Steelworks and ferro-alloy plants with small three-phase arc furnaces need a replacement furnace transformer. It is an oil-immersed power transformer that stands in a locked vault beside the furnace. Melting starts at full voltage and ends at a lower one, so the operator changes the voltage from the control room, on load, tens of times a day. The electrodes often touch the scrap and short the furnace.

The vault is built already. Two foundation beams lie 820 mm apart. The 10 kV cables come up behind the transformer. Fitters bolt the furnace leads on from above, at the front, and want no 10 kV parts there. Twelve flexible leads hang in one row at 95 mm pitch, outgoing and returning in turn, and the delta is closed at the furnace. Each lead's palm has six 18 mm holes: two columns 100 mm apart, three rows 60 mm apart. The plant's oil pump and water cooler stand apart and connect by DN80 flanges with six M12 bolts on a 160 mm circle.

The maker is a transformer works with its own plate shop. It stocks plate and bar in inch sizes, and pays for simple patterns and jigs but not for press tools or casting dies.

| Target | Limit |
|---|---|
| Volume | 60 a year |
| Rating | 2,000 kVA at the highest voltage, 10 kV, 50 Hz; the same furnace current at every setting |
| Furnace voltage, no load | 100 V ± 5% down to 70 V or less; steps of 12 V at most |
| Time for one step | 10 s at most |
| 10 kV insulation | 75 kV impulse; 120 mm in air |
| Dead short at the terminals | 2 s, no damage |
| Losses at full load | 35 kW at most |
| Length × width × height | 3,300 × 1,900 × 2,700 mm |
| Mass with oil | 8.5 t at most |
| Oil temperature without topping up | −10 to 85 °C |
| Sideways jolt in transport | 0.8 g |
| Works cost | €70,000 at most |

## Design

**What the furnace asks in amperes**

2,000 kVA at 10 kV is 115.5 A a line. The furnace side carries about 6,500 A a phase. Twelve leads make four a phase, so each phase feeds two circuits and each terminal carries about 3,270 A. The hard cases are the repeated short circuit, the on-load voltage change and the sealing of twelve heavy bars.

**Decisions**

1. **Change the voltage on the 10 kV side.** Switching the furnace side means breaking 6,500 A. A separate regulating transformer needs a second core and tank, which the cost aim rules out. I add turns to the star-connected high-voltage winding instead. With 340 turns against 6, the furnace sees 10,000/√3 × 6/340 = 102 V. Six steps of 38 turns bring it to 61 V. The taps lie at the star point, so one selector serves all three phases.

2. **Core.** Five strip widths fill a 260 mm circle with 47,410 mm². At 96% steel and 17 V a turn, the flux density is 17/(4.44 × 50 × 0.0455) = 1.68 T. The sheets are 0.3 mm grain-oriented steel with mitred corners. Resin-glass bands and clamps hold them, so no bolt pierces the core.

3. **Put the heavy winding outside.** Inside, its leads would have to cross the 10 kV coil. Outside, they run straight to the bars. Each phase has twelve equal disc pairs in parallel, and each pair holds all six turns: 6,545/12 = 545 A in 170 mm², or 3.2 A/mm². Between it and the high-voltage coil lie 21 mm, of which 5 mm is a solid cylinder.

4. **Hold the bars against short circuits.** Each pair's ends are brazed to copper risers of 15.9 × 101.6 mm, at 2.0 A/mm². Outgoing and returning risers alternate, as the leads do. Two pressboard combs space all twelve. Links of fifty copper foils join risers to terminals and give to heat. Two grooved cleats back the foils with 3 mm of play. I estimate 23 kN/m on a riser, still to be tested.

5. **Seal the terminals.** Each terminal is a 15.9 × 203.2 mm copper bar. A brass flange brazed round it seals under a 20 mm glass-epoxy board, and a flat rubber collar, 6 mm thick, grips it above. Gland plates of 82.55 mm at 95 mm pitch leave 12 mm between live parts in air; the flanges, under oil, stand 6 mm apart. The frame under the board is stainless, which heats less beside these currents. The cover round the same window is mild steel, and its heating is still to be tested.

6. **Throw the selector with a spring.** A load change needs a resistor to bridge two taps. Driven directly by the 9 rpm motor, the selector would turn at 34°/s at most. Its main arm would cross the 13° gap between contacts in 0.39 s, and the resistor would take 115.5² × 4.7 Ω × 0.39 s = 24 kJ. It is rated for 4 kJ. So the motor winds a torsion spring, which then throws a Geneva crank by itself. I estimate 53 to 91 ms a throw, to be tested.

7. **Keep the arced oil apart.** The selector hangs in its own glass-epoxy cylinder with 15.5 litres of oil, a small conservator, a pressure relay and a bursting disc. The cylinder stands in a pocket at the tank's end. Lengthening the whole tank by the pocket's 380 mm would add 614 − 93 = about 520 litres of oil, which works against the cost aim.

8. **Hang the active part from the cover.** With the core fixed in the tank first, the 21 tap leads and twelve links would be joined in a narrow tank. On the cover they are joined in the open. Four posts 50.8 mm square carry core and coils in the lift. In service the core stands on the floor over four locator pins, with 4 mm of play at the posts, so the tank's height need not be exact. The posts also stay the core's top in a jolt.

9. **10 kV bushings on the rear wall.** On the cover they would stand where the fitters work. Three openings above them give access to their inner nuts. The seats follow DIN 42531.

10. **Tank and cooling circuit.** The walls are 6.35 mm plate with folded channel stiffeners. Hot oil leaves high at the front and returns low at the rear, through three DN50 valves each. Sunk screws keep a shut valve on the tank when its header comes off. Pipe flanges close metal to metal on 4 mm nitrile in a 3.2 mm rebate, so the fitter cannot over-squeeze it.

11. **Room for swelling oil.** The conservator holds π/4 × 0.479² × 1.226 = 0.221 m³, with 80 litres in it at 20 °C. With the tank's 2,330 litres that makes 2,410, which swell by 0.075% a kelvin. That gives 197 litres at 85 °C and 26 at −10 °C. Up to its air pipe the drum takes 213, so 16 are spare: the swelling of some 300 litres in the plant's cooler and pipes. The buyer must say how much they hold.

**Making 60 a year**

- Most plate parts: laser- or plasma-cut mild steel, folded where needed, welded and painted. This needs no press tools.
- Seal faces on the cover's pads: machined after welding, which would distort them.
- Laminated pressboard and densified wood: routed.
- Copper bars: sawn, and drilled where they are bolted.
- Gaskets and terminal collars: water-jet cut from nitrile sheet.
- Selector's fixed contacts and rollers: machined from bought tungsten-copper bar.
- Selector head: sand-cast aluminium, since a pattern is cheap and the head carries a spout and two spigots.
- Crank and Geneva wheel: 42CrMo4, nitrided for wear.
- Bought: valves, gas relay, thermometer, breathers, gear motor, resistors, ball latch, slip bush, switches and fasteners.

**Assembly**

1. Weld tank, cover and conservator; leak-test and paint.
2. Stack the lower yoke and limbs, clamp and band them.
3. Fit the coils, lace in the top yoke, and press the coils.
4. Fit the risers with their links, close the link cleats, braze the coil ends to the risers, fit the combs, and dry the whole.
5. Hang the core from the cover; fit terminals and selector cylinder; lay the leads into open cleats and cap them.
6. Lower everything onto the locators and bolt the rim.
7. Fit selector, bushings, valves, headers, conservator and relays.
8. Fill, bleed and test.

**Check against the brief**

| Target | Verdict |
|---|---|
| 60 a year | Met: plate, castings and small parts need no press tools or casting dies. Tapered collars on the terminals would need a mould, pressed contacts and rollers powder-press dies, and two gaskets steel-rule dies. So the 720 collars a year are flat ones, water-jet cut from nitrile sheet like the gaskets, and the 1,260 contacts and 360 rollers are machined from bought tungsten-copper bar, which costs more a piece |
| 2,000 kVA, same current at every setting | Not shown yet: windings carry at most 3.7 A/mm², but their temperature rise must be worked out for each setting, then tested |
| 100 V ± 5% to 70 V or less, steps up to 12 V | Met: 102 to 61 V, largest step 10.2 V |
| 10 s a step | Met: one motor turn, 360/54 = 6.7 s |
| 75 kV impulse | To be tested |
| 120 mm in air | Met: about 150 mm from an outer bushing's cap to the nearest stiffener |
| Dead short, 2 s | To be tested; fatigue of windings and bars from the furnace's frequent shorts is still to be calculated |
| 35 kW losses | To be tested; estimate 30 kW |
| 3,300 × 1,900 × 2,700 mm | Met: about 2,920 × 1,670 × 2,430 mm at its 1.5% slope |
| 8.5 t | Met by estimate, 7.4 t; to be weighed |
| −10 to 85 °C | Met for the transformer's own oil, open for the cooler's: 26 to 197 litres in the conservator, which takes 213; 0.24 to 1.4 litres in the selector's own, which holds 1.9 |
| 0.8 g sideways | To be tested; estimate 125 MPa in the hanger studs at 1 g |
| Vault's beams, leads and oil pipes | Met as drawn, level: skids 820 mm apart; twelve bars at 95 mm, each with six 18 mm holes, 100 × 60 mm apart; DN80 flanges with six M12 holes on 160 mm |
| Changes on load, tens a day | Not shown: wear of contacts and crank bush, and fatigue of the torsion spring, need a sum and an endurance test for a life agreed with the buyer |
| €70,000 | Not costed; material, bought parts and hours must be priced before release. One selector on the 10 kV side, the pocket, 36 equal disc pairs and mild steel for tank and cover all serve it |

Fault gas reaches the relay only if the skids are packed to rise 1.5% toward the conservator, about 12 mm over the gauge. Forgotten packing could let a fault grow until the tank bursts or burns, so the need for a built-in slope is missed. Before release, a 12.7 mm plate must be welded under the skid at that end: 12.7/820 = 1.55%. The transformer then stands tilted, and the seat of both skids on the beams and the heights of the pipe flanges have to be worked out on that slope. The plate gives the slope on level beams only, so the fitters must still check it in the vault. The model below stands level and lacks the plate.

Weak spots:

- The level gauge has evenly spaced ticks on a round drum, true to about 40 mm. That is up to 23 litres, more than the spare room at 85 °C, so the ticks must be respaced to the drum's section before release.
- The middle bushing's inner nut is reached only with the relief valve off.
- The crank is overhung from a single bush.

design.py (build123d, millimetres) builds the pieces and their assembly, and ends with product, the parts list, where each made piece names the folder of its shop programs. Its other words: bodies: what moves as one, the first standing still; joins: how the copies of a body hold; joints: a tree, each at 0 in the pose drawn; holds_by: the pair that keeps a setting, or hand, or load; stops: copies that meet at the end of a range; couples: gears, screws, belts and cables; followers: pushed along until they touch; springs: their two ends; order: each copy with the way it comes from, and how far; show: about six seconds of the product at work; pushed: stays until it is moved on; yearly: how many are made in a year; spec: the ratings, loads, sizes and flows of such a product; drives: what moves each axis; tools: tool points with their payload; harnesses: wires and cables with their ends, holds and runs, cut to length; fills: oil, gas, sand, potting or vacuum in a vessel, not drawn; tolerances: datums, sizes and fits that matter, by piece. Part 1 of 7:

FILE: design.py
"""Three-phase oil-immersed furnace transformer: 2,000 kVA, 10 kV star to 102-61 V open delta, 7 taps, 50 Hz, OFWF."""

import math

from build123d import *


# ---------------------------------------------------------------- stock and standards
T3, T5, T6, T8, T10, T13, T16, T19, T25, T32, T38 = 2.66, 4.76, 6.35, 7.94, 9.53, 12.7, 15.88, 19.05, 25.4, 31.75, 38.1  # plate
SEAL, SEAL_GAP = 4, 3.2  # nitrile sheet, free and squeezed by a fifth
SEAT_PLAY = 2  # a gasket is so much smaller than the rebate that sets its squeeze
BEND_R = 8  # inside radius in T6 plate
WELD_PLAY = 0.2  # a pipe in the hole that it is welded into
PRESS = 0.02  # a dowel's hole is reamed so much under
RUNNING = 0.05  # a journal is turned so much under
PITCH = {3: 0.5, 4: 0.7, 5: 0.8, 6: 1, 8: 1.25, 10: 1.5, 12: 1.75, 16: 2, 20: 2.5}
CLEAR = {3: 3.4, 4: 4.5, 5: 5.5, 6: 6.6, 8: 9, 10: 11, 12: 13.5, 16: 18, 20: 22}
HEX = {4: (7, 2.8, 3.2), 6: (10, 4, 5.2), 8: (13, 5.3, 6.8), 10: (16, 6.4, 8.4), 12: (18, 7.5, 10.8), 16: (24, 10, 14.8), 20: (30, 12.5, 18)}  # flats, head, nut
WASHER = {6: (6.4, 12, 1.6), 8: (8.4, 16, 1.6), 10: (10.5, 20, 2), 12: (13, 24, 2.5), 16: (17, 30, 3), 20: (21, 37, 3)}  # bore, outside, thickness
CAP_HEAD = {3: (5.5, 2.5), 5: (8.5, 4), 6: (10, 5), 10: (16, 8)}  # head, key
WIDE_WASHER_D = 18  # ISO 7093 for M6; bore and thickness as the plain one
LOCK_WASHER = (8, 0.5, 4.3)  # DIN 6798 for M4, pressed flat: outside, thickness, bore
PAN_HEAD = {4: (8, 3.1), 5: (9.5, 3.7), 6: (12, 4.6)}  # across, high
DN8, DN15, DN25, DN32, DN50, DN80, DN100 = (13.5, 2.3), (21.3, 2.6), (33.7, 3.2), (42.4, 3.2), (60.3, 3.6), (88.9, 4), (114.3, 3.6)  # pipe: outside, wall

# ---------------------------------------------------------------- tank
SKID_GAUGE, SKID_GAP, SKID_L, SKID_TIE_Y = 820, 160, 1540, 470
SKID_H, SKID_W, SKID_T = 82.55, 38.1, 5
TANK_L, TANK_W, WALL_H = 1800, 1100, 1468
FLOOR_LIP, SEAM_X = 25, 640
FLOOR_TOP = SKID_H + T10
RIM_Z = FLOOR_TOP + WALL_H
RIM_W, RIM_BOLT_OUT, RIM_PITCH = 72, 46, 86
RIM_SEAL, RIM_GAP, RIM_SEAL_OUT = 8, T6, 4
STOP_OUT, STOP_R = -4, 12  # a square bar inside the gasket sets its squeeze
BOND_BOLT = 46  # the rim bolt at the rear whose strap bonds the cover to the tank
COVER_Z = RIM_Z + T16 + RIM_GAP
COVER_TOP = COVER_Z + T10
POCKET_L, POCKET_W, POCKET_H, POCKET_SLOPE, POCKET_STRIP, POCKET_LIP = 380, 420, 585, 5, 75, 12
POCKET_RISE = POCKET_L * math.tan(math.radians(POCKET_SLOPE))
RIB_X, RIB_W, RIB_R = 340, 240, 5
RIB_D, END_RIB_D = 90, 110  # on the long walls, on the end walls
RIB_SLOPE, RIB_TOE = 30, 6
SHORT_RIB_H = 840
HOOK_X, HOOK_REACH, HOOK_H, HOOK_ROOT, HOOK_THROAT = 875, 100, 72, 120, 36
PLATE_W, PLATE_H, PLATE_T, PLATE_Z, PLATE_SCREWS, STAND_OFF, STAND_OFF_R = 252, 156, 0.91, 1014, (236, 140), 18, 3
PAD_W, PAD_H, PAD_X, PAD_Z = 132, 190, 640, 1030
EARTH_Z, BOSS_D, BOSS_H = 138, 25.4, 16

# ---------------------------------------------------------------- oil headers and drain
HEADER_Z, HEADER_OUT, HEADER_L, PORT_XS = 1430, 180, 1974, (-600, 0, 600)
HEADER_PIPE_L = HEADER_L - 2 * (SEAL_GAP + DN80[1])  # set back in its flanges for the inner weld
RETURN_Z = 330  # the cooled oil comes back low at the rear
HEADER_FLANGE_D, HEADER_LAND_D, HEADER_CIRCLE, HEADER_BOLTS = 195, 182, 160, 6
HEADER_SEAT, PORT_SEAT, DRAIN_SEAT = (124, 92), (80, 58), (66, 42)  # across the rebate and the gasket's bore
PORT_SQUARE, PORT_BOLTS, PORT_ROOM, VALVE_T, STUB_L, VALVE_NECK, VALVE_TOP = 120, 88, 40, 32, 62, 85, 104
PORT_FACE = PORT_ROOM + T16
VALVE_MID = PORT_FACE + VALVE_T / 2
HEADER_FACE = PORT_FACE + VALVE_T
VALVE_SCREW_CIRCLE, VALVE_SCREW_ANGLE, VALVE_SCREW_SEAT = 100, 20, (17.5, 11)  # sunk screws keep a shut valve on the tank when its header comes off
DRAIN_Y, DRAIN_Z, DRAIN_FACE, DRAIN_STUB_L = -350, 185, 37, 44
DRAIN_SQUARE, DRAIN_BOLTS, DRAIN_L, DRAIN_FLANGE_T, DRAIN_NECK, DRAIN_TOP = 90, 66, 76, 10, 64, 94

# ---------------------------------------------------------------- conservator and gas relay
DRUM_X, DRUM_Z, DRUM_D, DRUM_L, DRUM_T = -1290, 2106, 486, 1240, 3.42
END_D, END_CIRCLE, END_BOLTS, HEAD_INSET = 550, 522, 22, 8
END_BORE, RETAINER_X = DRUM_D - 30, 32
END_SEAT, RELAY_SEAT = (500, 470), (50, 32)  # across the rebate and the gasket's bore
GAUGE_L, GAUGE_W, GAUGE_TICKS, TICK_PITCH, TICK_LOW = 346, 18, 9, 24.5, -162
TICK_X, TICK_W, TICK_DEPTH = 28, 2.4, 0.6
TICKS = [(TICK_LOW + k * TICK_PITCH, 12 if k % 4 else 30) for k in range(GAUGE_TICKS)]  # height, length
GLASS_L, GLASS_W, GLASS_T, GLASS_R, GAUGE_STUD_X, GAUGE_STUD_PITCH = 380, 50, 6, 5, 33, 110
GLASS_GAP, SPACER_HOLE = (T13 - GLASS_T) / 2, 7.5  # two square bars set the squeeze on the glass
BRACKET_Y, BRACKET_W, BRACKET_FLANGE, ARM_H, ARM_END, FOOT_L, FOOT_W = 470, 310, 65, 62, 476, 110, 60
BRACKET_H = DRUM_Z - COVER_TOP
BRACKET_T, BRACKET_R, BRACKET_HOLE = T10, 15, 17  # the wide holes let the drum be set to the relay's flanges
FOOT_HOLES = [(side * 25, -5) for side in (-1, 1)]
FILLER_Y, FILLER_D, FILLER_H, FILLER_THREAD, SUMP_Y = 300, 50.8, 30, 36, -400
DRUM_LUG_Y, DRUM_LUG_W, DRUM_LUG_EYE, DRUM_LUG_HOLE = 200, 60, 28, 22
RELAY_X, RELAY_Z, RELAY_L, RELAY_SQUARE, RELAY_BOLTS, RELAY_FLANGE_T = -985, 1688, 100, 80, 58, 10
RELAY_VALVE_T, RELAY_VALVE_NECK, RELAY_VALVE_TOP, RISER_PIPE_X, PIPE_R = 32, 55, 74, -830, 55
RISER_FACE = RELAY_X + RELAY_L / 2 + SEAL_GAP  # a pipe ends at the floor of its flange's rebate
RELAY_VALVE_X = RELAY_X - RELAY_L / 2 - RELAY_VALVE_T / 2
FEED_FACE = RELAY_VALVE_X - RELAY_VALVE_T / 2 - SEAL_GAP
AIR_PORT, BREATHER_X, BREATHER_Y, BREATHER_RUN_Z, BREATHER_Z = 210, -1080, 740, 1625, 1480
BREATHER_R, BREATHER_PITCH, BREATHER_THREAD_L = 45, 1.814, 16  # half-inch pipe thread
BREATHER_END = (BREATHER_X - DRUM_X, BREATHER_Y - DRUM_L / 2, BREATHER_Z - DRUM_Z - AIR_PORT)  # from the air port
PIPE_STAY_X, PIPE_STAY_W, PIPE_STAY_L = -1180, 35, BREATHER_Y - DN15[0] / 2 - BRACKET_Y

# ---------------------------------------------------------------- marshalling box on the left end wall
BOX_Y, BOX_Z, BOX_W, BOX_H, BOX_D, BOX_RIM, LID_PLAY = 380, 1250, 220, 240, 85, 24, 4
BOX_ENTRIES, ENTRY_THREAD, ENTRY_OUT, ENTRY_L, CABLE_D = (69, 23, -23, -69), 20, 45, 28, 8  # thermostat, gas relay, pressure relay, the user's cable
DIN_L, DIN_UP, DIN_SCREW_X, DIN_H, WAYS, WAY_PITCH, WAY_L, WAY_MOUTH = 168, 30, 74, 7.5, 5, 6.2, 48, 18
BLOCK_XS = (42, 0, -42)
BRIDGE_W, BRIDGE_L, BRIDGE_FOOT, BRIDGE_H = 20, 70, 25, 22
BRIDGE_Y, BRIDGE_ZS, COVER_BRIDGE, COVER_BRIDGE_ANGLE, LOOP_BRIDGE = 200, (1380, 1130), (-800, 315), 135, (265, 1050)
RUN_BRIDGE_XS, RUN_BRIDGE_Y = (650, 50, -550), 150

# ---------------------------------------------------------------- core and frame
CORE_Y, LEG_PITCH, WINDOW_H, CORE_STRIP = 30, 560, 760, 0.3
PACKETS = [(250, 70), (230, 120), (200, 166), (165, 200), (120, 230)]  # strip width, stack over it: 47,410 mm2 in a 260 circle
YOKE_H, CORE_T = PACKETS[0][0], PACKETS[-1][1]
LEG_XS = (-LEG_PITCH, 0, LEG_PITCH)
LEG_L = WINDOW_H + YOKE_H
CORE_FOOT_L, CORE_FOOT_W, FOOT_PAD_T, LOCATOR_Y, LOCATOR_D = 540, 101.6, 2, 238, 25.4
YOKE_Z = FLOOR_TOP + T19 + FOOT_PAD_T + YOKE_H / 2
TOP_YOKE_Z = YOKE_Z + LEG_L
CLAMP_L, CLAMP_H, CLAMP_W, CLAMP_T = 1560, 254, 76.2, T13
CLAMP_UNDER, CLAMP_TOP = TOP_YOKE_Z - CLAMP_H / 2, TOP_YOKE_Z + CLAMP_H / 2
CLAMP_BOARD_T, CLAMP_BOARD_H, CLAMP_BOLT_Y = 12, 160, 175
GUSSET_XS, GUSSET_W, GUSSET_COPE = (-650, -470, -90, 90, 470, 650), 60, 15
CLAMP_Y = CORE_T / 2 + CLAMP_BOARD_T
END_ROD_X, YOKE_ROD_L = 712, 340
ROD_XS = (-END_ROD_X, END_ROD_X)
BAND_X, BAND_W, BAND_T, BAND_ROOM = LEG_PITCH / 2, 30, 2, 5  # resin-glass tape; no bolt passes through the core
TIE_W, TIE_PIN_D, TIE_PIN_L, TIE_PLAY = 57.15, 25.4, 30, 0.6
TIE_STRIP_W, TIE_STRIP_T = 70, 2.5
LIMB_R = math.hypot(CLAMP_Y, TIE_W / 2)
PRESS_X, PRESS_BOSS_D, PRESS_BOSS_H, PRESS_SCREW_L = 130, 34.925, 20, 70
SHOE_T, SHOE_SEAT, SHOE_SEAT_D = 10, 3, 16.5
RAIL_BOLT_XS, CLEAT_XS, HANGER_X, STRAP_X = (-320, -240, 240, 320), (-370, -200, 200, 370, 755), 695, -50
HANGER_BLOCK, HANGER_POST, HANGER_L, HANGER_IN, HANGER_THREAD_L, HANGER_NUT_H = (170, 63.5, 28.575), 50.8, 80, 30, 35, 24  # a stud is screwed so far into its post
HANGER_EDGE = HANGER_POST / 2
HANGER_PLAY = 4  # above and below the clamp: the core stands on the floor and the cover on its stop, whatever the tank's height comes to
HANGER_Z = CLAMP_TOP + HANGER_PLAY
HANGER_POST_L = COVER_Z - HANGER_BLOCK[2] - HANGER_Z
STRAP_T, STRAP_W, STRAP_R, STRAP_STEP = 0.76, 30, 2, (CLAMP_H - YOKE_H) / 2
STRAP_Y, STRAP_TUCK = 20, 60
FRAME_BOND_X, FRAME_BOND_BOW, FRAME_BOND_THREAD_L = 50, 50, 18

# ---------------------------------------------------------------- windings
TURN_VOLTS, HZ, HV_AMPS = 17, 50, 115.5  # at 1.68 T
HV_TURNS, STEP_TURNS, LV_TURNS, LV_STRANDS = 340, 38, 6, 3
HV_STRIP, TAP_STRIP, LV_STRIP = (12, 3), (8, 3.55), (18, 3.15)  # papered copper, bare sizes
COIL_H, END_RING_H, PLATFORM_T, PLATFORM_RIB, PLATFORM_RIB_W, PLATFORM_RIBS, PLATFORM_D = 560, 40, 30, 20, 26, 8, 548
PAPER, COLUMNS, SPACER_W, STICK_W, CORE_DUCT, DUCT = 0.5, 16, 30, 20, 5, 8
TUBE_OVER = 30  # the barriers stand so far past the coils, and stop short of the platforms' ribs
PLATFORM_BORE, PLATFORM_SEAT, RING_PLAY = 267, 15, 0.5
CORE_TUBE, CORE_TUBE_OVER = (135, 139), END_RING_H + PLATFORM_RIB + 10  # inner and outer radius; it reaches into the platforms, which centre it
TAP_COIL = (CORE_TUBE[1] + CORE_DUCT, CORE_TUBE[1] + CORE_DUCT + 17)
HV_TUBE = (TAP_COIL[1] + DUCT, TAP_COIL[1] + DUCT + 4)
HV_COIL = (HV_TUBE[1] + DUCT, HV_TUBE[1] + DUCT + 35)
LV_TUBE = (HV_COIL[1] + DUCT, HV_COIL[1] + DUCT + 5)
LV_COIL = (LV_TUBE[1] + DUCT, LV_TUBE[1] + DUCT + 34)
HV_DISCS, LV_PAIRS, CROSSOVER_W, CROSSOVER_T = 34, 12, 30, 4
HV_DISC_H, LV_DISC_H = HV_STRIP[0] + PAPER, LV_STRIP[0] + 2 * PAPER  # the strands of an LV turn are taped together
PAIR_H = COIL_H / LV_PAIRS
PLATFORM_Z = YOKE_Z + CLAMP_H / 2
COIL_Z = PLATFORM_Z + PLATFORM_T + PLATFORM_RIB + END_RING_H
COIL_TOP = COIL_Z + COIL_H
PLATFORM_TOP = COIL_TOP + END_RING_H + PLATFORM_RIB + PLATFORM_T
LEAD_LIFT = END_RING_H + PLATFORM_RIB / 2  # a lead crosses the other coils so far from their ends
LEAD_EXIT_Z = COIL_TOP + LEAD_LIFT
TAP_RING_GAP, HV_RING_GAP = 36, 10  # degrees that the end rings leave open for the leads
CLEAT_T, CLEAT_BOLTS, LEAD_Y, LEAD_RISE_Y, LEAD_TURN_X, LEAD_PITCH, LEAD_FAN, LEAD_BEND = 20, 140, 250, 315, 840, 18, 4.9, 36
LEAD_HOLE, FIRST_LEAD_HOLE = 11.8, 13.5  # grip 50 and 70 mm2
LEAD_DROP, CAP_W, CAP_END = 306, 28, 15  # the middle lead lies so far under the tap changer's head
LINE_EXIT, LINE_RISE = 135, (-205, 385)  # a line lead leaves its coil at this angle, and rises so far from the limb
SERIES_OUT, SERIES_EAR_W, SPLICE_Z = 15, 44, LEAD_EXIT_Z + 50  # the series lead rises so far outside the first tap lead, and is spliced to it
LEAD_RAIL_X, RAIL_TAB, RAIL_CAP_BOLT_XS = (-815, 385), 18, (-795, -440, -120, 165)
CAP_BOLT_L, RAIL_CAP_BOLT_L = 65, 135
STAY_Y, STAY_W, STAY_TAB_H, STAY_BOLTS, STAY_TAPS = -30, 50, 100, (-40, -80), (6, 7)

# ---------------------------------------------------------------- low-voltage bars
BARS, BAR_PITCH, BAR_T, BAR_W, BAR_Y, BAR_TOP = 12, 95, 15.875, 203.2, -328, 1945
BAR_XS = [(k - (BARS - 1) / 2) * BAR_PITCH for k in range(BARS)]
BAR_HOLE_ROWS, BAR_HOLE_SPAN = (30, 90, 150), 100
BAR_FOOT, LAP, LAP_BOLTS = 1450, 80, 50
RISER_W, RISER_Z, RISER_TOP, RAIL_T = 101.6, 330, 1250, 20
RISER_OFFSETS = [(k - 1.5) * BAR_PITCH for k in range(4)]
RISER_XS = [x + dx for x in LEG_XS for dx in RISER_OFFSETS]
LINK_T, LINK_R, LINK_BENDS, LINK_BOW, LINK_BOW_L, FOIL_T = T13, 25, (95, 240), 20, 30, 0.254
LINK_L, LINK_SET = BAR_FOOT - RISER_TOP + 2 * LAP, RISER_XS[-1] - BAR_XS[-1] - BAR_T - LINK_T
RAIL_SLOT, LINK_SLOT = 16.5, LINK_T + 0.2
TAIL_T, TAIL_END, TAIL_LAP, TAIL_SET, TAIL_RAMP = 10, 408, 55, 4, 20  # the ends of a disc pair, brazed to the risers
COMB_ZS = [COIL_Z + (pair + 0.25) * PAIR_H for pair in (4, 10)]  # level with a disc; the spans are shortest where the current is greatest
COMB_END, COMB_BACK, COMB_BOLT_Y = RISER_XS[-1] + 60, RISER_W / 2 + 65, 28
LINK_CLEAT_L, LINK_CLEAT_H, LINK_CLEAT_T = 1490, BAR_FOOT - RISER_TOP - RAIL_T - 2 * HANGER_PLAY, 65
LINK_PLAY, LINK_GROOVE, LINK_CLEAT_BOLT_XS, LINK_CLEAT_BOLT_L = 3, 52, (-700, -250, 250, 700), 140
FRAME, FRAME_WINDOW, FRAME_BOLTS, FRAME_PITCH = (1254, 364), (1150, 284), (1210, 324), 110
FRAME_T, FRAME_SEAT = T25 + SEAL_GAP, (1174, 308, 20)  # the board lands on the frame outside the gasket
BOARD_T, BOARD_Z = 20, COVER_TOP + FRAME_T
BOARD_TOP = BOARD_Z + BOARD_T
GLAND, GLAND_BOLT_X, GLAND_BOLT_PITCH = (82.55, 262), 33, 105
BAR_EDGE_R, BRAZE_GAP, COLLAR_GRIP, GLAND_THREAD_L = 5, 0.1, 0.3, 16  # gap and grip hold all round the bar
BAR_FLANGE, BAR_FLANGE_T, BAR_LAND = (88.9, 262), T25 - SEAL_GAP, (40, 226)  # the land meets the board and sets the gasket's squeeze
COLLAR, COLLAR_T, COLLAR_SEAT, GLAND_WINDOW = (50, 240), 6, 5, (40.5, 230.5)

# ---------------------------------------------------------------- cover fittings and high-voltage bushings
LUG_X, LUG_Y, LUG_W, LUG_H, LUG_HOLE, LUG_EYE = 800, 200, 80, 100, 32, 66
COVER_RIB_H, CROSS_RIB_L, CROSS_RIB_SNIPE = 70, 1060, 50  # under the cover
CROSS_RIB_X, LONG_RIB_YS = HANGER_X - HANGER_EDGE - T25 / 2, (CORE_Y - CLAMP_BOLT_Y, CORE_Y + CLAMP_BOLT_Y)  # with the hanger blocks they are two lifting beams
LONG_RIB_L = 2 * CROSS_RIB_X - T25
FRAME_BOND_H = COVER_Z - COVER_RIB_H - CLAMP_TOP
GAS_NOTCH, GAS_NOTCH_AT = (50, 12), 400  # wide and deep, so far from a rib's middle
WELL_AT, WELL_D, WELL_L, WELL_BORE = [(803, -450), (-735, 490)], 25, 110, 16
WELL_COLLAR, WELL_THREAD, WELL_PITCH, WELL_NECK, WELL_CAP_THREAD_L, WELL_CAP_FLATS = 14, 27, 2, 20, 22, 65
WELL_CAP_OUTSIDE = [(31, 0), (31, 16), (36, 16), (36, 32), (28, 40), (26, 70), (15, 76), (14, 93, 4), (0, 93)]  # radius, height
HATCH_XS, HATCH_Y, HATCH_D, HATCH_BORE, HATCH_CIRCLE, HATCH_BOLTS = (-540, 540, 0), 400, 270, 200, 244, 8
PAD_T, HATCH_SEAT = T19 + SEAL_GAP, 228  # a lid lands on its pad outside the gasket
PAD_THREAD_L = 13  # blind, for oil stands under the tap changer's pad
HATCH_PAD_T, HATCH_THREAD_L = T32 + SEAL_GAP, 24  # the gas pipes pass 19 over the cover, clear of the pad's fillet
HATCH_TOP = COVER_TOP + HATCH_PAD_T
# Pipes lead the gas from under hatches and terminal board to the relay; the skids are packed to rise 1.5% toward the conservator
GAS_HOLE, GAS_HOLE_DOWN, GAS_SOCKET_D, GAS_SOCKET, GAS_PIPE_R = 8, 6, 13.89, 5, 30
HATCH_GAS_X, HATCH_GAS_SLOPE, FRAME_GAS, FRAME_GAS_SLOPE = -725, 0.02, (-550, -80), 0.03
RELIEF_BORE, RELIEF_CIRCLE, RELIEF_DISC_T, RELIEF_SPRING_L, RELIEF_LIFT, RELIEF_STEM = 80, 130, 8, 52, 12, 12
RELIEF_SPRING_D, RELIEF_WIRE, RELIEF_COILS, RELIEF_FREE, RELIEF_THREAD_L = 50, 5, 4, 76, 11
RELIEF_Z = HATCH_TOP + T19
RELIEF_REST, RELIEF_BEAD = SEAL - 0.6, 2  # the disc's bead sinks into its seal
RELIEF_POST_D, RELIEF_POST_H = 14.287, RELIEF_REST + RELIEF_DISC_T + RELIEF_SPRING_L
RELIEF_HOOD_D, RELIEF_HOOD_H, RELIEF_HOOD_R, RELIEF_HOOD_T, RELIEF_BLEEDER = 180, 45, 9, 1.52, (94, 0)
BUSHING_Z, BUSHING_HOLE, BUSHING_CIRCLE, BUSHING_PAD_D = 1380, 74, 123, 160  # DIN 42531, 12 kV 250 A, on the rear wall
PORCELAIN_IN, PORCELAIN_FLANGE, PORCELAIN_TOP, SHEDS, SHED_PITCH, SHED_D = -60, 25, 215, 3, 45, 140
PORCELAIN_RS = (35, 55, 38)  # shank, flange, neck
STEM_D, STEM_HOLE, STEM_IN, STEM_TOP, STEM_THREADS, BUSHING_CAP_T, STEM_DISC_T = 12.7, 13, -100, 285, (38, 64), 10, 6
PORCELAIN_BORE, PORCELAIN_THROAT, KEY_W, KEY_L, KEY_SLOT = 24, 14, 12, 50, (13, 8)  # slot: wide, deep
STEM_SEAL, STEM_SEAL_GAP, STEM_RECESS, CUSHION_T = (22.5, 6), 4.8, (26, 8), 1.5  # across, high
BUSHING_CLAMP_R, BUSHING_SKIRT_H, BUSHING_CLAMP_H, BUSHING_CLAMP_HOLE = (43, 57, 78), PORCELAIN_FLANGE + CUSHION_T, 38.1, 12  # inside, skirt, outside
HALF_RING = (2, 178)  # degrees

# ---------------------------------------------------------------- tap changer; heights count from the underside of its head plate
TAP_X, TAP_Z = 1050, COVER_TOP + PAD_T
TAP_FLANGE_D, TAP_HOLE, TAP_CIRCLE, TAP_BOLTS, TAP_PLATE_T, SPIGOT_H = 356, 274, 330, 8, 20, 30
HOOD_D, HOOD_H, HOOD_R, HOOD_SCREW_Z, HOOD_SCREW_ANGLES = 300, 166, 18, 40, (-85, 35, 155)
LABEL_ANGLE, LABEL_ARC, LABEL_H, LABEL_T, LABEL_Z, LABEL_CORNER, RIVET_HOLE = -80, 36, 70, 0.76, 100, 6, 3.2
LABEL_RIVETS = [(LABEL_ANGLE + a, LABEL_Z + z) for a in (-15, 15) for z in (-28, 28)]
SOCKET_ANGLE, SOCKET_Z, SOCKET_HOLE, WINDOW_R, WINDOW_D = -20, 138, 28, 98, 50
VENT_R, VENT_ANGLE, VENT_D, VENT_H = 163, -97, 22, 37
SWITCH_D, SWITCH_BORE, SWITCH_L, SWITCH_FLOOR_T, TUBE_D, TUBE_BORE, TUBE_TOP, TUBE_L = 220, 208, 540, 20, 40, 30, -143, 387
SWITCH_TOP, SWITCH_COLLAR_D, FLOOR_SEAT_D, TUBE_SEAT = -1, 224, 210, 12  # the head clears the cylinder by 1, and the tube the floor of its seat by 2
PAD_BORE, PAD_SEAT, SWITCH_RING_D, GLUE_PLAY, GASKET_TONGUE, RING_PIN_AT, RING_PIN_D, RING_PIN_SEAT = 292, 316, 288, 0.3, 17, (-125, 0), 6, (6.1, 10)
TAPS, TAP_STEP, LEVELS = 7, 45, (-219, -326, -433)
TAP_ANGLES = [(k + 1) * TAP_STEP for k in range(TAPS)]
LEAD_TAPS = (7, 6, 5, 4, 2, 1, 3)  # the leads of a phase as they lie in the cleats, from below
LEAD_FANS = [90 - (row - TAPS // 2) * LEAD_FAN for row in range(TAPS)]  # where they leave the coil
LEAD_RISES = [LEAD_RISE_Y / math.tan(math.radians(fan)) for fan in LEAD_FANS]
SERIES_EXIT = LEAD_FANS[LEAD_TAPS.index(1)]
SERIES_R = LEAD_RISE_Y / math.sin(math.radians(SERIES_EXIT)) + SERIES_OUT
CONTACT_R, CONTACT_ARC, CONTACT_H, LUG_T, LUG_L, LUG_AXIS = 95, 32, 38, 4, 42, 8
RAMP_ARC, RAMP_DROP = 6, 2  # a roller climbs at about 10 degrees
STUD_SEAT, STUD_L, STUD_THREAD_L, WALL_NUT_H = 6, 32, 22, 4
ARM_SPREAD, ARM_OFFSET, ARM_NOSE, ARM_TAIL, ARM_SEAT, ARM_PIN_R, ARM_NOSE_W, ARM_TAIL_W = 19, 12.5, 70, 65, 26, 52, 22, 20
ARM_HUB_R, ARM_BORE = 30, TUBE_D + 0.1
# The main arm stands toward the tap with more turns, so that load and circulating current subtract in its roller
ARMS = [(z + side * ARM_OFFSET, 180 + side * ARM_SPREAD / 2) for z in LEVELS for side in (-1, 1)]  # transition, then main arm
RESISTOR_L, RESISTOR_NECK, STAR_D, TAIL_HOLE = 45, 6, 7.938, 8.1  # star bar and resistors are brazed into the arms' tails
TUBE_PLUG_Z, DRIVE_PIN_Z = TUBE_TOP - 32, TUBE_TOP - 20
CONTACT_SPRING_D, CONTACT_SPRING_L, CONTACT_WIRE, CONTACT_COILS, CONTACT_FREE = 11, 20, 1.4, 7, 27
PLUNGER_D, PLUNGER_PLAY, PLUNGER_SHANK, FORK_D, FORK_L, FORK_GAP, FORK_DEPTH, LOUVRE_D, LOUVRE_L = 12, 0.08, 26, 18, 20, 8.4, 16, 15, 12
ROLLER_D, ROLLER_W, AXLE_D, AXLE_TIP_D, AXLE_L, AXLE_SEAT = 18, 8, 6, 5, 16, 3.5
PLUNGER_R, ROLLER_R = ARM_SEAT + CONTACT_SPRING_L, CONTACT_R - ROLLER_D / 2
PLUNGER_TRAVEL, PLUNGER_FOLLOW, PLUNGER_SLOT_W = 2.5, 1.5, 3.175
PLUNGER_SLOT_Z = ARM_PIN_R - PLUNGER_R + PLUNGER_TRAVEL / 2 - PLUNGER_FOLLOW
GENEVA_C, GENEVA_Z, GENEVA_PIN, GENEVA_LOCK, GENEVA_BORE, GENEVA_CIRCLE, GENEVA_PLAY = 62, TUBE_TOP + 9, 8, 16, 26, 38, 0.2
CRANK_R = GENEVA_C * math.sin(math.radians(TAP_STEP / 2))
GENEVA_R = math.hypot(GENEVA_C * math.cos(math.radians(TAP_STEP / 2)), GENEVA_PIN / 2)
CRANK_D, CRANK_Z, CRANK_T, CRANK_HUB_H, CRANK_SEAT, INPUT_DISC_D, INPUT_DISC_Z, INPUT_DISC_TOP = 70, GENEVA_Z + 10, 10, 50, 8, 69, -9, -1
ARBOR_R, DAMPER_D, DAMPER_L, DAMPER_SEAT = 15.5, 26, 20, 22  # the damper is sunk, clear of the fillet at the spindle's root
SPINDLE_D, SPINDLE_FILLET, SPINDLE_END, KEEPER_THREAD_L, KEEPER_RECESS = 16, 1.5, CRANK_Z + CRANK_SEAT - 0.2, 13, WIDE_WASHER_D + 1
MOTOR_BORE, MOTOR_BORE_L = 10.5, 29.5  # the motor's shaft drives by the cross pin, and is no bearing for the input shaft
STORE_R, STORE_WIRE, STORE_TURNS, STORE_PITCH, STORE_LEG, STORE_HOOK_R, STORE_HOOK = 19.5, 4.2, 22, 4.55, 19, 7, 4
STORE_Z = (CRANK_Z + CRANK_T + INPUT_DISC_Z - STORE_TURNS * STORE_PITCH) / 2
STORE_PIN_D = 4
STORE_PINS = [(STORE_R + side * (STORE_WIRE + STORE_PIN_D + 0.1) / 2, STORE_LEG) for side in (-1, 1)]
STORE_TIP = (STORE_R - STORE_HOOK_R - STORE_HOOK, STORE_LEG + STORE_HOOK_R)
LATCH_Y, LATCH_BALL, LATCH_DROP, LATCH_ROOT, LATCH_SET = 50, 8, 2, 5, 0.45  # set so, the ball is at the end of its stroke and only skims the track
THROW_ARC, THROW_RAMP = 27, 25  # degrees each way: between the two teeth the track is level, then rises to their tips
FREE_TURN = 120  # the crank follows the motor so far each way, until its step meets the latch
DOG_D, DOG_L, DOG_R = 8, 70, 27
STORE_WIND = round(180 - 2 * math.degrees(math.asin(DOG_D / 2 / DOG_R)), 1)  # then the dogs of input and crank meet, and push the crank out of its latch
JOURNAL_D, BUSH_D, O_RING_D, O_RING_Z, CROSS_PIN_Z = 20, 26, 15, 5, 28
INPUT_JOURNAL_D, INPUT_BUSH_D, INPUT_RING_D, INPUT_RING_Z = 30, 36, 25, TAP_PLATE_T / 2  # this one bearing carries the overhung crank
INPUT_NECK_D, INPUT_PRESS, INPUT_RUNNING = 20, 0.07, 0.07  # the journal allows for the bush's closing as it is pressed in
MOTOR_Z, MOTOR_OFFSET, MOTOR_SQUARE, MOTOR_CIRCLE, MOTOR_POST_D, GEARHEAD_L, MOTOR_L = 45, 15, 80, 94, 9.525, 45, 127  # gearhead of the 80 mm frame
MOTOR_BOSS, INPUT_TOP = (34, 3), MOTOR_Z - 4
MODULE, BACKLASH, PINION_TEETH, DIAL_TEETH, GEAR_Z, GEAR_T, DIAL_ANGLE, FLAG_R = 1.5, 0.1, 28, 70, 34, 8, 210, 18
DIAL_C = MODULE * (PINION_TEETH + DIAL_TEETH) / 2
DIAL_STEP = TAP_STEP * PINION_TEETH / DIAL_TEETH
INDEX_R, SENSOR, SENSOR_HOLES = DIAL_C + 64, (28, 16, 10), (10, 21)
SENSOR_SLANT = 30  # an end switch faces the coming flag, which is 4.4 away one tap earlier
SENSOR_GAP, FLAG_D, STEP_FLAG_R = 0.9, 6, 20  # the input shaft's cross pin stands out at one end as the step switch's flag
GALLERY_D, GALLERY_Z, GALLERY_R, GALLERY_PLUG_L, GALLERY_THREAD_L, VENT_THREAD_L, HEAD_BLEEDER = 6.8, 6, 92, 6, 8.5, 8, (-86, 86)
SPOUT_W, SPOUT_H, SPOUT_INLET, SPOUT_Y, SPOUT_R, SPOUT_THREAD_L = 48, 44, (30, 76), 235, 10, 16  # inlet: across, y
BURST_THREAD, BURST_PITCH = 33, 2
SWITCH_DRUM_L, SWITCH_DRUM_X, SWITCH_DRUM_Z, SWITCH_NECK_L, SWITCH_FILLER_LEAN, SWITCH_GLASS_DOWN = 210, 35, 100, 55, 45, 15  # 1.9 litres; from the foot of its neck
SWITCH_AIR_PORT, SWITCH_AIR_OUT, SWITCH_AIR_DOWN, SWITCH_AIR_PITCH, SWITCH_AIR_THREAD_L = 42, 55, 60, 1.337, 12  # quarter-inch pipe thread
HOOD_SPIGOT_H, HOOD_RING, HOOD_RING_Z, RING_CORD, RING_GROOVE = 38, 290, 50, 3, 4  # the ring lies above the hood's screws
HOOD_SPIGOT_T, HOOD_THREAD_L, SOCKET_GAP, HOOD_EARTH_ANGLE, NOTCH_BEVEL, NOTCH_BEVEL_ARC = 15, 8.5, 2.8, 25, 1.5, 25
HOOD_LEAD_IN, HOOD_LEAD_ANGLE = 1.2, 30
SUCTION_R, SUCTION_ANGLE, SUCTION_TUBE, SUCTION_SEAT = 91, -24, (10, 1.5), (10.1, 9)  # tube: outside, wall; seat: across, deep
SUCTION_L = SUCTION_SEAT[1] + SWITCH_L - SWITCH_FLOOR_T - 4
PCB_OUTLINE = [(-32, -100), (46, -100), (46, -60), (-19, -60), (-19, 38), (-94, 38), (-94, 12), (-45, -37)]
PCB_HOLES, PCB_SOCKETS = [(-20, -82), (37, -82), (-86, 30)], {"J1": (-5, -73), "J2": (15, -90), "J3": (-74, 30), "J4": (-5, -90)}  # each socket's first pin
PCB_T, PCB_POST_D, PCB_POST_H, REED_R = 1.6, 6.35, 5, 34
MAGNET_R, MAGNET_D, MAGNET_L, MAGNET_SEAT = REED_R + 3, 4, 10, 4.1  # its pole stands over a reed's end: over the middle it would not close it
SIGNALS, SIGNAL_COLOURS = ["+24V", "0V", "LOW", "HIGH", "STEP", *[f"TAP{TAPS - k}" for k in range(TAPS)]], {"+24V": "red", "0V": "grey"}  # the pins of J1
CAPACITOR, CAPACITOR_EAR, CAPACITOR_EAR_T, CAPACITOR_TAB_PITCH, CAPACITOR_R, CAPACITOR_ANGLE, HEAD_EARTH = (14.5, 37, 27), 24, 2, 8, 115, -38, (5, -120)
DIAL_BORE, DIAL_TICK_R, DIAL_TICK, PINION_HUB_D, PINION_HUB_Z = 10, 41, (14, 1.6, 0.5), 30, TAP_PLATE_T + 2.1
DIAL_TICK_ANGLES = [(k - TAPS // 2) * DIAL_STEP for k in range(TAPS)]
POST_SEAT, INDEX_SEAT, MOTOR_THREAD_L, SENSOR_THREAD_L = 13, 9, 12, 8
LATCH_POST_D, LATCH_PRESS, LATCH_COLLAR_D, LATCH_COLLAR_T = 25, 0.08, 30, 2  # its seat is bored like the shaft bush's, and stays tight in the hot aluminium

UP, DOWN, FRONT, BACK, LEFT, RIGHT = (0, 0, 1), (0, 0, -1), (0, -1, 0), (0, 1, 0), (-1, 0, 0), (1, 0, 0)
STANDING = (Align.CENTER, Align.CENTER, Align.MIN)


# ================================================================ patterns, sketches and features
def polar(r, angle):
    return r * math.cos(math.radians(angle)), r * math.sin(math.radians(angle))


def circle_of(d, count, start=0):
    return [polar(d / 2, start + 360 * k / count) for k in range(count)]


def corners_of(w, h=None):
    return [(i * w / 2, j * (h or w) / 2) for i, j in ((-1, -1), (1, -1), (1, 1), (-1, 1))]


def spaced_round(points, pitch):
    """Even places round a closed outline, with one at each corner."""
    places = []
    for a, b in zip(points, points[1:] + points[:1]):
        count = round(math.dist(a, b) / pitch)
        places += [(a[0] + (b[0] - a[0]) * k / count, a[1] + (b[1] - a[1]) * k / count) for k in range(count)]
    return places


def tank_plan(out):
    """Corners of tank and pocket, seen from above, so far outside the walls."""
    x, y, end, side = TANK_L / 2 + out, TANK_W / 2 + out, TANK_L / 2 + POCKET_L + out, POCKET_W / 2 + out
    return [(-x, -y), (x, -y), (x, -side), (end, -side), (end, side), (x, side), (x, y), (-x, y)]


def on(at, way):
    """A place whose z points this way; on a wall its y points up."""
    across = Vector(UP).cross(Vector(way))
    return Location(Plane(origin=at, x_dir=across if across.length > 0.01 else RIGHT, z_dir=way))


def radial(r, angle, z):
    return on((*polar(r, angle), z), (*polar(1, angle), 0))


def outline(points, plane=Plane.XY):
    """A closed sketch through (u, v) corners; (u, v, r) is rounded."""
    with BuildSketch(plane) as sketch:
        turn = sum(a[0] * b[1] - a[1] * b[0] for a, b in zip(points, points[1:] + points[:1]))
        Polygon(*[p[:2] for p in (points if turn > 0 else points[::-1])], align=None)
        for u, v, r in [p for p in points if len(p) == 3]:
            fillet(sketch.vertices().sort_by_distance((u, v, 0))[0], r)
    return sketch.sketch


def strip(points, t, r, plane=Plane.XY):
    """The section of a strip of thickness t, bent to inside radius r along a centre line."""
    ways = [(Vector(b) - Vector(a)).normalized() for a, b in zip(points, points[1:])]
    sides = {1: [], -1: []}
    for p, a, b in zip(points, ways[:1] + ways, ways + ways[-1:]):
        mitre, turn = Vector(-a.Y - b.Y, a.X + b.X) * (t / 2 / (1 + a.dot(b))), a.cross(b).Z
        for side, row in sides.items():
            corner = (p[0] + side * mitre.X, p[1] + side * mitre.Y)
            row.append((*corner, r if side * turn > 0 else r + t) if abs(turn) > 0.01 else corner)
    return outline(sides[1] + sides[-1][::-1], plane)


def sector(r0, r1, start, end, plane=Plane.XY):
    with BuildSketch(plane) as sketch:
        Circle(r1)
        Circle(r0, mode=Mode.SUBTRACT)
        Polygon((0, 0), *[polar(2 * r1, start + (end - start) * k / 3) for k in range(4)], align=None, mode=Mode.INTERSECT)
    return sketch.sketch


def gear(teeth, plane):
    """Involute teeth, 20 degrees; the first points along x."""
    pitch = MODULE * teeth / 2
    base, root, tip = pitch * math.cos(math.radians(20)), pitch - 1.25 * MODULE, pitch + MODULE
    unwound = lambda r: math.tan(math.acos(base / r)) - math.acos(base / r)
    half = lambda r: math.degrees((math.pi * MODULE / 2 - BACKLASH) / (2 * pitch) + unwound(pitch) - unwound(max(r, base)))
    radii = (root, pitch, tip)
    with BuildLine() as tooth:
        ThreePointArc(*[polar(r, -half(r)) for r in radii])
        Line(polar(tip, -half(tip)), polar(tip, half(tip)))
        ThreePointArc(*[polar(r, half(r)) for r in radii[::-1]])
        Line(polar(root, half(root)), polar(root, 360 / teeth - half(root)))
    with BuildSketch(plane) as sketch:
        add(Face(Wire([edge.rotate(Axis.Z, 360 * k / teeth) for k in range(teeth) for edge in tooth.edges()])))
    return sketch.sketch


def drill(places, d, depth):
    """Holes in the part being built, each going in against the z of its place."""
    with Locations(*places):
        Cylinder(d / 2, depth, align=(Align.CENTER, Align.CENTER, Align.MAX), mode=Mode.SUBTRACT)


def tap(places, m, depth):
    """Blind threads, with the core drilled two pitches deeper."""
    drill(places, m, depth)
    drill(places, round(m - PITCH[m], 1), depth + 2 * PITCH[m])


def boss(places, d, height):
    with Locations(*places):
        Cylinder(d / 2, height, align=STANDING)


def at_height(points, z):
    return [(x, y, z) for x, y in points]


def plate(w, h, t, r=0, holes=()):
    """A rectangular plate on z = 0; holes are (diameter, places)."""
    with BuildPart() as part:
        with BuildSketch():
            RectangleRounded(w, h, r) if r else Rectangle(w, h)
            for d, places in holes:
                with Locations(*places):
                    Circle(d / 2, mode=Mode.SUBTRACT)
        extrude(amount=t)
    return part.part


def disc(d, t, bore=0, holes=()):
    """A disc, ring or tube on z = 0; holes are (diameter, places)."""
    with BuildPart() as part:
        with BuildSketch():
            Circle(d / 2)
            if bore:
                Circle(bore / 2, mode=Mode.SUBTRACT)
            for size, places in holes:
                with Locations(*places):
                    Circle(size / 2, mode=Mode.SUBTRACT)
        extrude(amount=t)
    return part.part


def turned(profile):
    """A round piece from its (r, z) profile."""
    with BuildPart() as part:
        revolve(outline(profile, Plane.XZ), Axis.Z)
    return part.part


def collar(d, h, bore):
    """A ring on z = 0 with its top edge chamfered."""
    return turned([(bore / 2, 0), (d / 2, 0), (d / 2, h - 1), (d / 2 - 1, h), (bore / 2, h)])


def rebated(flange, seat):
    """The bolts draw the mating face down on the metal round the rebate, whose depth sets the gasket's squeeze and whose wall keeps it in."""
    with BuildPart() as part:
        add(flange)
        drill([(0, 0, flange.bounding_box().max.Z)], seat[0], SEAL_GAP)
    return part.part


def ring_gasket(seat):
    return disc(seat[0] - SEAT_PLAY, SEAL, seat[1])


def spun_cap(d, h, r, t, top):
    """Open below; r is the outside radius of its shoulder."""
    with BuildPart() as part:
        revolve(strip([((d - t) / 2, top - h), ((d - t) / 2, top - t / 2), (0, top - t / 2)], t, r - t, Plane.XZ), Axis.Z)
    return part.part


def bore_of(size):
    return size[0] - 2 * size[1]


def bent_pipe(size, points, r):
    with BuildPart() as part:
        with BuildLine() as path:
            FilletPolyline(*points, radius=r)
        with BuildSketch(Plane(origin=points[0], z_dir=Vector(points[1]) - Vector(points[0]))):
            Circle(size[0] / 2)
            Circle(bore_of(size) / 2, mode=Mode.SUBTRACT)
        sweep(path=path.wire())
    return part.part


MIDDLE = [(0, 0)]
RIM_HOLES = spaced_round(tank_plan(RIM_BOLT_OUT), RIM_PITCH)
HEADER_HOLES = circle_of(HEADER_CIRCLE, HEADER_BOLTS)
PORT_HOLES, DRAIN_HOLES, RELAY_HOLES = corners_of(PORT_BOLTS), corners_of(DRAIN_BOLTS), corners_of(RELAY_BOLTS)
VALVE_SCREWS = circle_of(VALVE_SCREW_CIRCLE, 4, VALVE_SCREW_ANGLE)
RETAINER_HOLES = [(side * RETAINER_X, 0) for side in (-1, 1)]  # their screws keep the shut valve on the feed pipe while the relay is out
END_HOLES = circle_of(END_CIRCLE, END_BOLTS, 90)
GAUGE_STUDS = [(side * GAUGE_STUD_X, (k - 1.5) * GAUGE_STUD_PITCH) for side in (-1, 1) for k in range(4)]
SPACER_HOLES = [(0, y) for _, y in GAUGE_STUDS[:4]]
FRAME_HOLES = spaced_round(corners_of(*FRAME_BOLTS), FRAME_PITCH)
GLAND_HOLES = [(side * GLAND_BOLT_X, k * GLAND_BOLT_PITCH) for side in (-1, 1) for k in (-1, 0, 1)]
FRAME_GAS_PORT = on((FRAME_GAS[0], FRAME[1] / 2, T25 - GAS_HOLE_DOWN), BACK)
HATCH_GAS_PORTS = [radial(HATCH_D / 2, angle, T32 - GAS_HOLE_DOWN) for angle in (180, 0)]
HATCH_LINK_L = HATCH_XS[1] - HATCH_D + 2 * GAS_SOCKET
HATCH_GAS_PATH = [(x, y, T32 - GAS_HOLE_DOWN + HATCH_GAS_SLOPE * (HATCH_Y - y))
                  for x, y in [(HATCH_XS[0] - HATCH_D / 2 + GAS_SOCKET, HATCH_Y), (HATCH_GAS_X, HATCH_Y), (HATCH_GAS_X, 0), (RISER_PIPE_X + 12, 0)]]
FRAME_GAS_PATH = [(x, y, T25 - GAS_HOLE_DOWN + FRAME_GAS_SLOPE * (FRAME_GAS[0] - x))
                  for x, y in [(FRAME_GAS[0], BAR_Y + FRAME[1] / 2 - GAS_SOCKET), FRAME_GAS, (RISER_PIPE_X, FRAME_GAS[1]), (RISER_PIPE_X, -12)]]
RISER_GAS_PORTS = [Pos(RISER_PIPE_X - RISER_FACE, 0, COVER_TOP - RELAY_Z) * radial(DN25[0] / 2, angle, path[-1][2]) for angle, path in ((0, HATCH_GAS_PATH), (-90, FRAME_GAS_PATH))]
HATCH_HOLES, RELIEF_HOLES = circle_of(HATCH_CIRCLE, HATCH_BOLTS, 22.5), circle_of(RELIEF_CIRCLE, 4, 45)
BUSHING_STUDS = circle_of(BUSHING_CIRCLE, 4, 45)
TAP_HOLES = circle_of(TAP_CIRCLE, TAP_BOLTS, 22.5)
MOTOR_HOLES = [(GENEVA_C + x, MOTOR_OFFSET + y) for x, y in circle_of(MOTOR_CIRCLE, 4, 225)]
GENEVA_HOLES = circle_of(GENEVA_CIRCLE, 3, 60)
PRESS_XS = [x + side * PRESS_X for x in LEG_XS for side in (-1, 1)]
RISER_PATH = [(0, 0, 0), *[(RISER_PIPE_X - RISER_FACE, 0, z) for z in (0, COVER_Z - RELAY_Z)]]
FEED_PATH = [(0, 0, 0), *[(DRUM_X - FEED_FACE, 0, z) for z in (0, DRUM_Z - DRUM_D / 2 + 25 - RELAY_Z)]]

BREATHER_PATH = [(0, -30, 0), (0, BREATHER_END[1], 0), *[(x, BREATHER_END[1], BREATHER_RUN_Z - DRUM_Z - AIR_PORT) for x in (0, BREATHER_END[0])], BREATHER_END]
SKID_HOLES = [(22, side * SKID_GAUGE / 2, -SKID_H / 2) for side in (-1, 1)]
STOP_PATH = [(x, y, 0) for x, y in [(-TANK_L / 2 - STOP_OUT, -1), *tank_plan(STOP_OUT)[:4], (TANK_L / 2 + POCKET_L + STOP_OUT, -1)]]
LID_HOLES, DIN_HOLES = corners_of(BOX_W - BOX_RIM - 4, BOX_H - BOX_RIM - 4), [(-DIN_SCREW_X, DIN_UP), (DIN_SCREW_X, DIN_UP)]
ENTRY_HOLES = [(x, ENTRY_OUT - BOX_D / 2) for x in BOX_ENTRIES]
BRIDGE_LINE = [(side * x, z) for side in (-1, 1) for x, z in [(BRIDGE_L / 2, BRIDGE_H - T3 / 2), (BRIDGE_L / 2, T3 / 2), (BRIDGE_L / 2 + BRIDGE_FOOT, T3 / 2)][::side]]
STRAP_LINE = [(-y, z + STRAP_T / 2) for y, z in [(CLAMP_BOLT_Y + 15, STRAP_STEP), (140 - STRAP_STEP, STRAP_STEP), (125, 15), (STRAP_Y, 15), (STRAP_Y, -STRAP_TUCK)]]
BOND_LINE = [(y, z) for z, way in ((STRAP_T / 2, 1), (RIM_Z - COVER_TOP - STRAP_T / 2, -1)) for y in (-STRAP_W / 2, RIM_W - RIM_BOLT_OUT + 2 * STRAP_R)[::way]]
FRAME_BOND_LINE = [(y, z) for z, way in ((STRAP_T / 2, 1), (FRAME_BOND_H - STRAP_T / 2, -1)) for y in (-STRAP_W / 2, FRAME_BOND_BOW)[::way]]
RIB_EARTH = on((FRAME_BOND_X, -COVER_RIB_H, T25 / 2), FRONT)
LINK_LINE = [(0, 0), (0, LINK_BENDS[0]), (-LINK_SET, LINK_BENDS[1]), (-LINK_SET, LINK_L)]
BOW_LINE = [(0, 0), (0, LINK_BENDS[0]), (LINK_BOW, LINK_BENDS[0] + LINK_BOW_L), (LINK_BOW, LINK_BENDS[1] - LINK_BOW_L), (0, LINK_BENDS[1]), (0, LINK_L)]
LINK_FEET = [x + (1 if k < 8 else -1) * (BAR_T + LINK_T) / 2 for k, x in enumerate(RISER_XS)]
LINK_SIDES = [-1] * 4 + [1] * 8  # the face of its terminal bar that each link lies on
LINK_XS = [x + side * (BAR_T + LINK_T) / 2 for x, side in zip(BAR_XS, LINK_SIDES)]
COMB_HOLES = [on((way[0] * COMB_END, COMB_BOLT_Y, RAIL_T / 2), way) for way in (LEFT, RIGHT)]
COMB_THREADS = [on((BAR_T / 2, COMB_BOLT_Y, z - RISER_Z), RIGHT) for z in COMB_ZS]
LINK_CLEAT_HOLES = [(x, LINK_CLEAT_H / 2) for x in LINK_CLEAT_BOLT_XS]
TERMINAL_HOLES = [on((-BAR_T / 2, side * BAR_HOLE_SPAN / 2, BAR_TOP - BAR_FOOT - down), LEFT) for side in (-1, 1) for down in BAR_HOLE_ROWS]
TIE_HOLES = (TIE_PIN_D + TIE_PLAY, [(0, side * (LEG_L - TIE_PLAY) / 2) for side in (-1, 1)])  # the coils' pressure draws the bare pins against them, which earths the lower clamps
FOOT_THREADS, LOCATOR_HOLES = [(0, -CLAMP_BOLT_Y), (0, CLAMP_BOLT_Y)], (28, [(0, -LOCATOR_Y), (0, LOCATOR_Y)])
TAB_HOLES, STAY_TAB_HOLES = [(0, -CLEAT_BOLTS / 2), (0, CLEAT_BOLTS / 2)], [(0, v + STAY_TAB_H / 2) for v in STAY_BOLTS]
CRANK_PIN, CRANK_DOG, INPUT_DOG = (CRANK_R, 0), (0, -DOG_R), (DOG_R, 0)
INPUT_SPRING_HOLES, CRANK_SPRING_HOLES = [(y, -x) for x, y in STORE_PINS], [(x, -y) for x, y in STORE_PINS]
CONTACT_HOLES = [radial(SWITCH_D / 2, a, z) for z in LEVELS for a in TAP_ANGLES]
SWITCH_OUTSIDE = [(SWITCH_D / 2, -SWITCH_L), (SWITCH_D / 2, -SEAL_GAP), (SWITCH_COLLAR_D / 2, -SEAL_GAP), (SWITCH_COLLAR_D / 2, SWITCH_TOP)]
SWITCH_INSIDE = [(FLOOR_SEAT_D / 2, -SWITCH_L), (FLOOR_SEAT_D / 2, SWITCH_FLOOR_T - SWITCH_L), (SWITCH_BORE / 2, SWITCH_FLOOR_T - SWITCH_L), (SWITCH_BORE / 2, SWITCH_TOP)]
ARM_TAIL_AT = [(-ARM_TAIL, 0)]
TUBE_HOLES = [radial(TUBE_D / 2, a + 90, z) for z, a in [(DRIVE_PIN_Z, 0), *ARMS]]
PINION_HOLE = radial(PINION_HUB_D / 2, 90 - DIAL_ANGLE - 180 / PINION_TEETH, CROSS_PIN_Z)
AXLE_HOLE = on((0, FORK_D / 2, ROLLER_R - PLUNGER_R), BACK)
HOOD_SPIGOT_R, BARREL_SPIGOT_R = HOOD_D / 2 - T3 - 0.3, SWITCH_BORE / 2 - 0.1
HEAD_UNDERSIDE = [(0, 0), *[(BARREL_SPIGOT_R - r, -z) for r, z in ((6, 0), (6, SPIGOT_H), (1, SPIGOT_H), (0, SPIGOT_H - 2), (0, 0))], (TAP_FLANGE_D / 2, 0)]
HEAD_TOP = [(0, TAP_PLATE_T),
            *[(HOOD_SPIGOT_R - r, TAP_PLATE_T + z) for r, z in ((HOOD_SPIGOT_T, 0), (HOOD_SPIGOT_T, HOOD_SPIGOT_H), (1, HOOD_SPIGOT_H), (0, HOOD_SPIGOT_H - 2), (0, 0))],
            (TAP_FLANGE_D / 2 - 2, TAP_PLATE_T), (TAP_FLANGE_D / 2, TAP_PLATE_T - 2)]
HOOD_EARTH = radial(HOOD_D / 2, HOOD_EARTH_ANGLE, SOCKET_Z)
HOOD_HOLES = [(WINDOW_D, [Pos(*polar(WINDOW_R, DIAL_ANGLE), TAP_PLATE_T + HOOD_H)]), (SOCKET_HOLE + 0.5, [radial(HOOD_D / 2, SOCKET_ANGLE, SOCKET_Z)]),
              (CLEAR[6], [radial(HOOD_D / 2, a, HOOD_SCREW_Z) for a in HOOD_SCREW_ANGLES]), (RIVET_HOLE, [radial(HOOD_D / 2, a, z) for a, z in LABEL_RIVETS]), (CLEAR[4], [HOOD_EARTH])]
DIAL_AT = Pos(*polar(DIAL_C, DIAL_ANGLE)) * Rot(0, 0, DIAL_ANGLE)
VENT_AT, GALLERY_MOUTH, GALLERY_INLET = polar(VENT_R, VENT_ANGLE), radial(TAP_FLANGE_D / 2, VENT_ANGLE, GALLERY_Z), on((*polar(GALLERY_R, VENT_ANGLE), 0), DOWN)
GALLERY_L = (TAP_FLANGE_D + GALLERY_D) / 2 - GALLERY_R
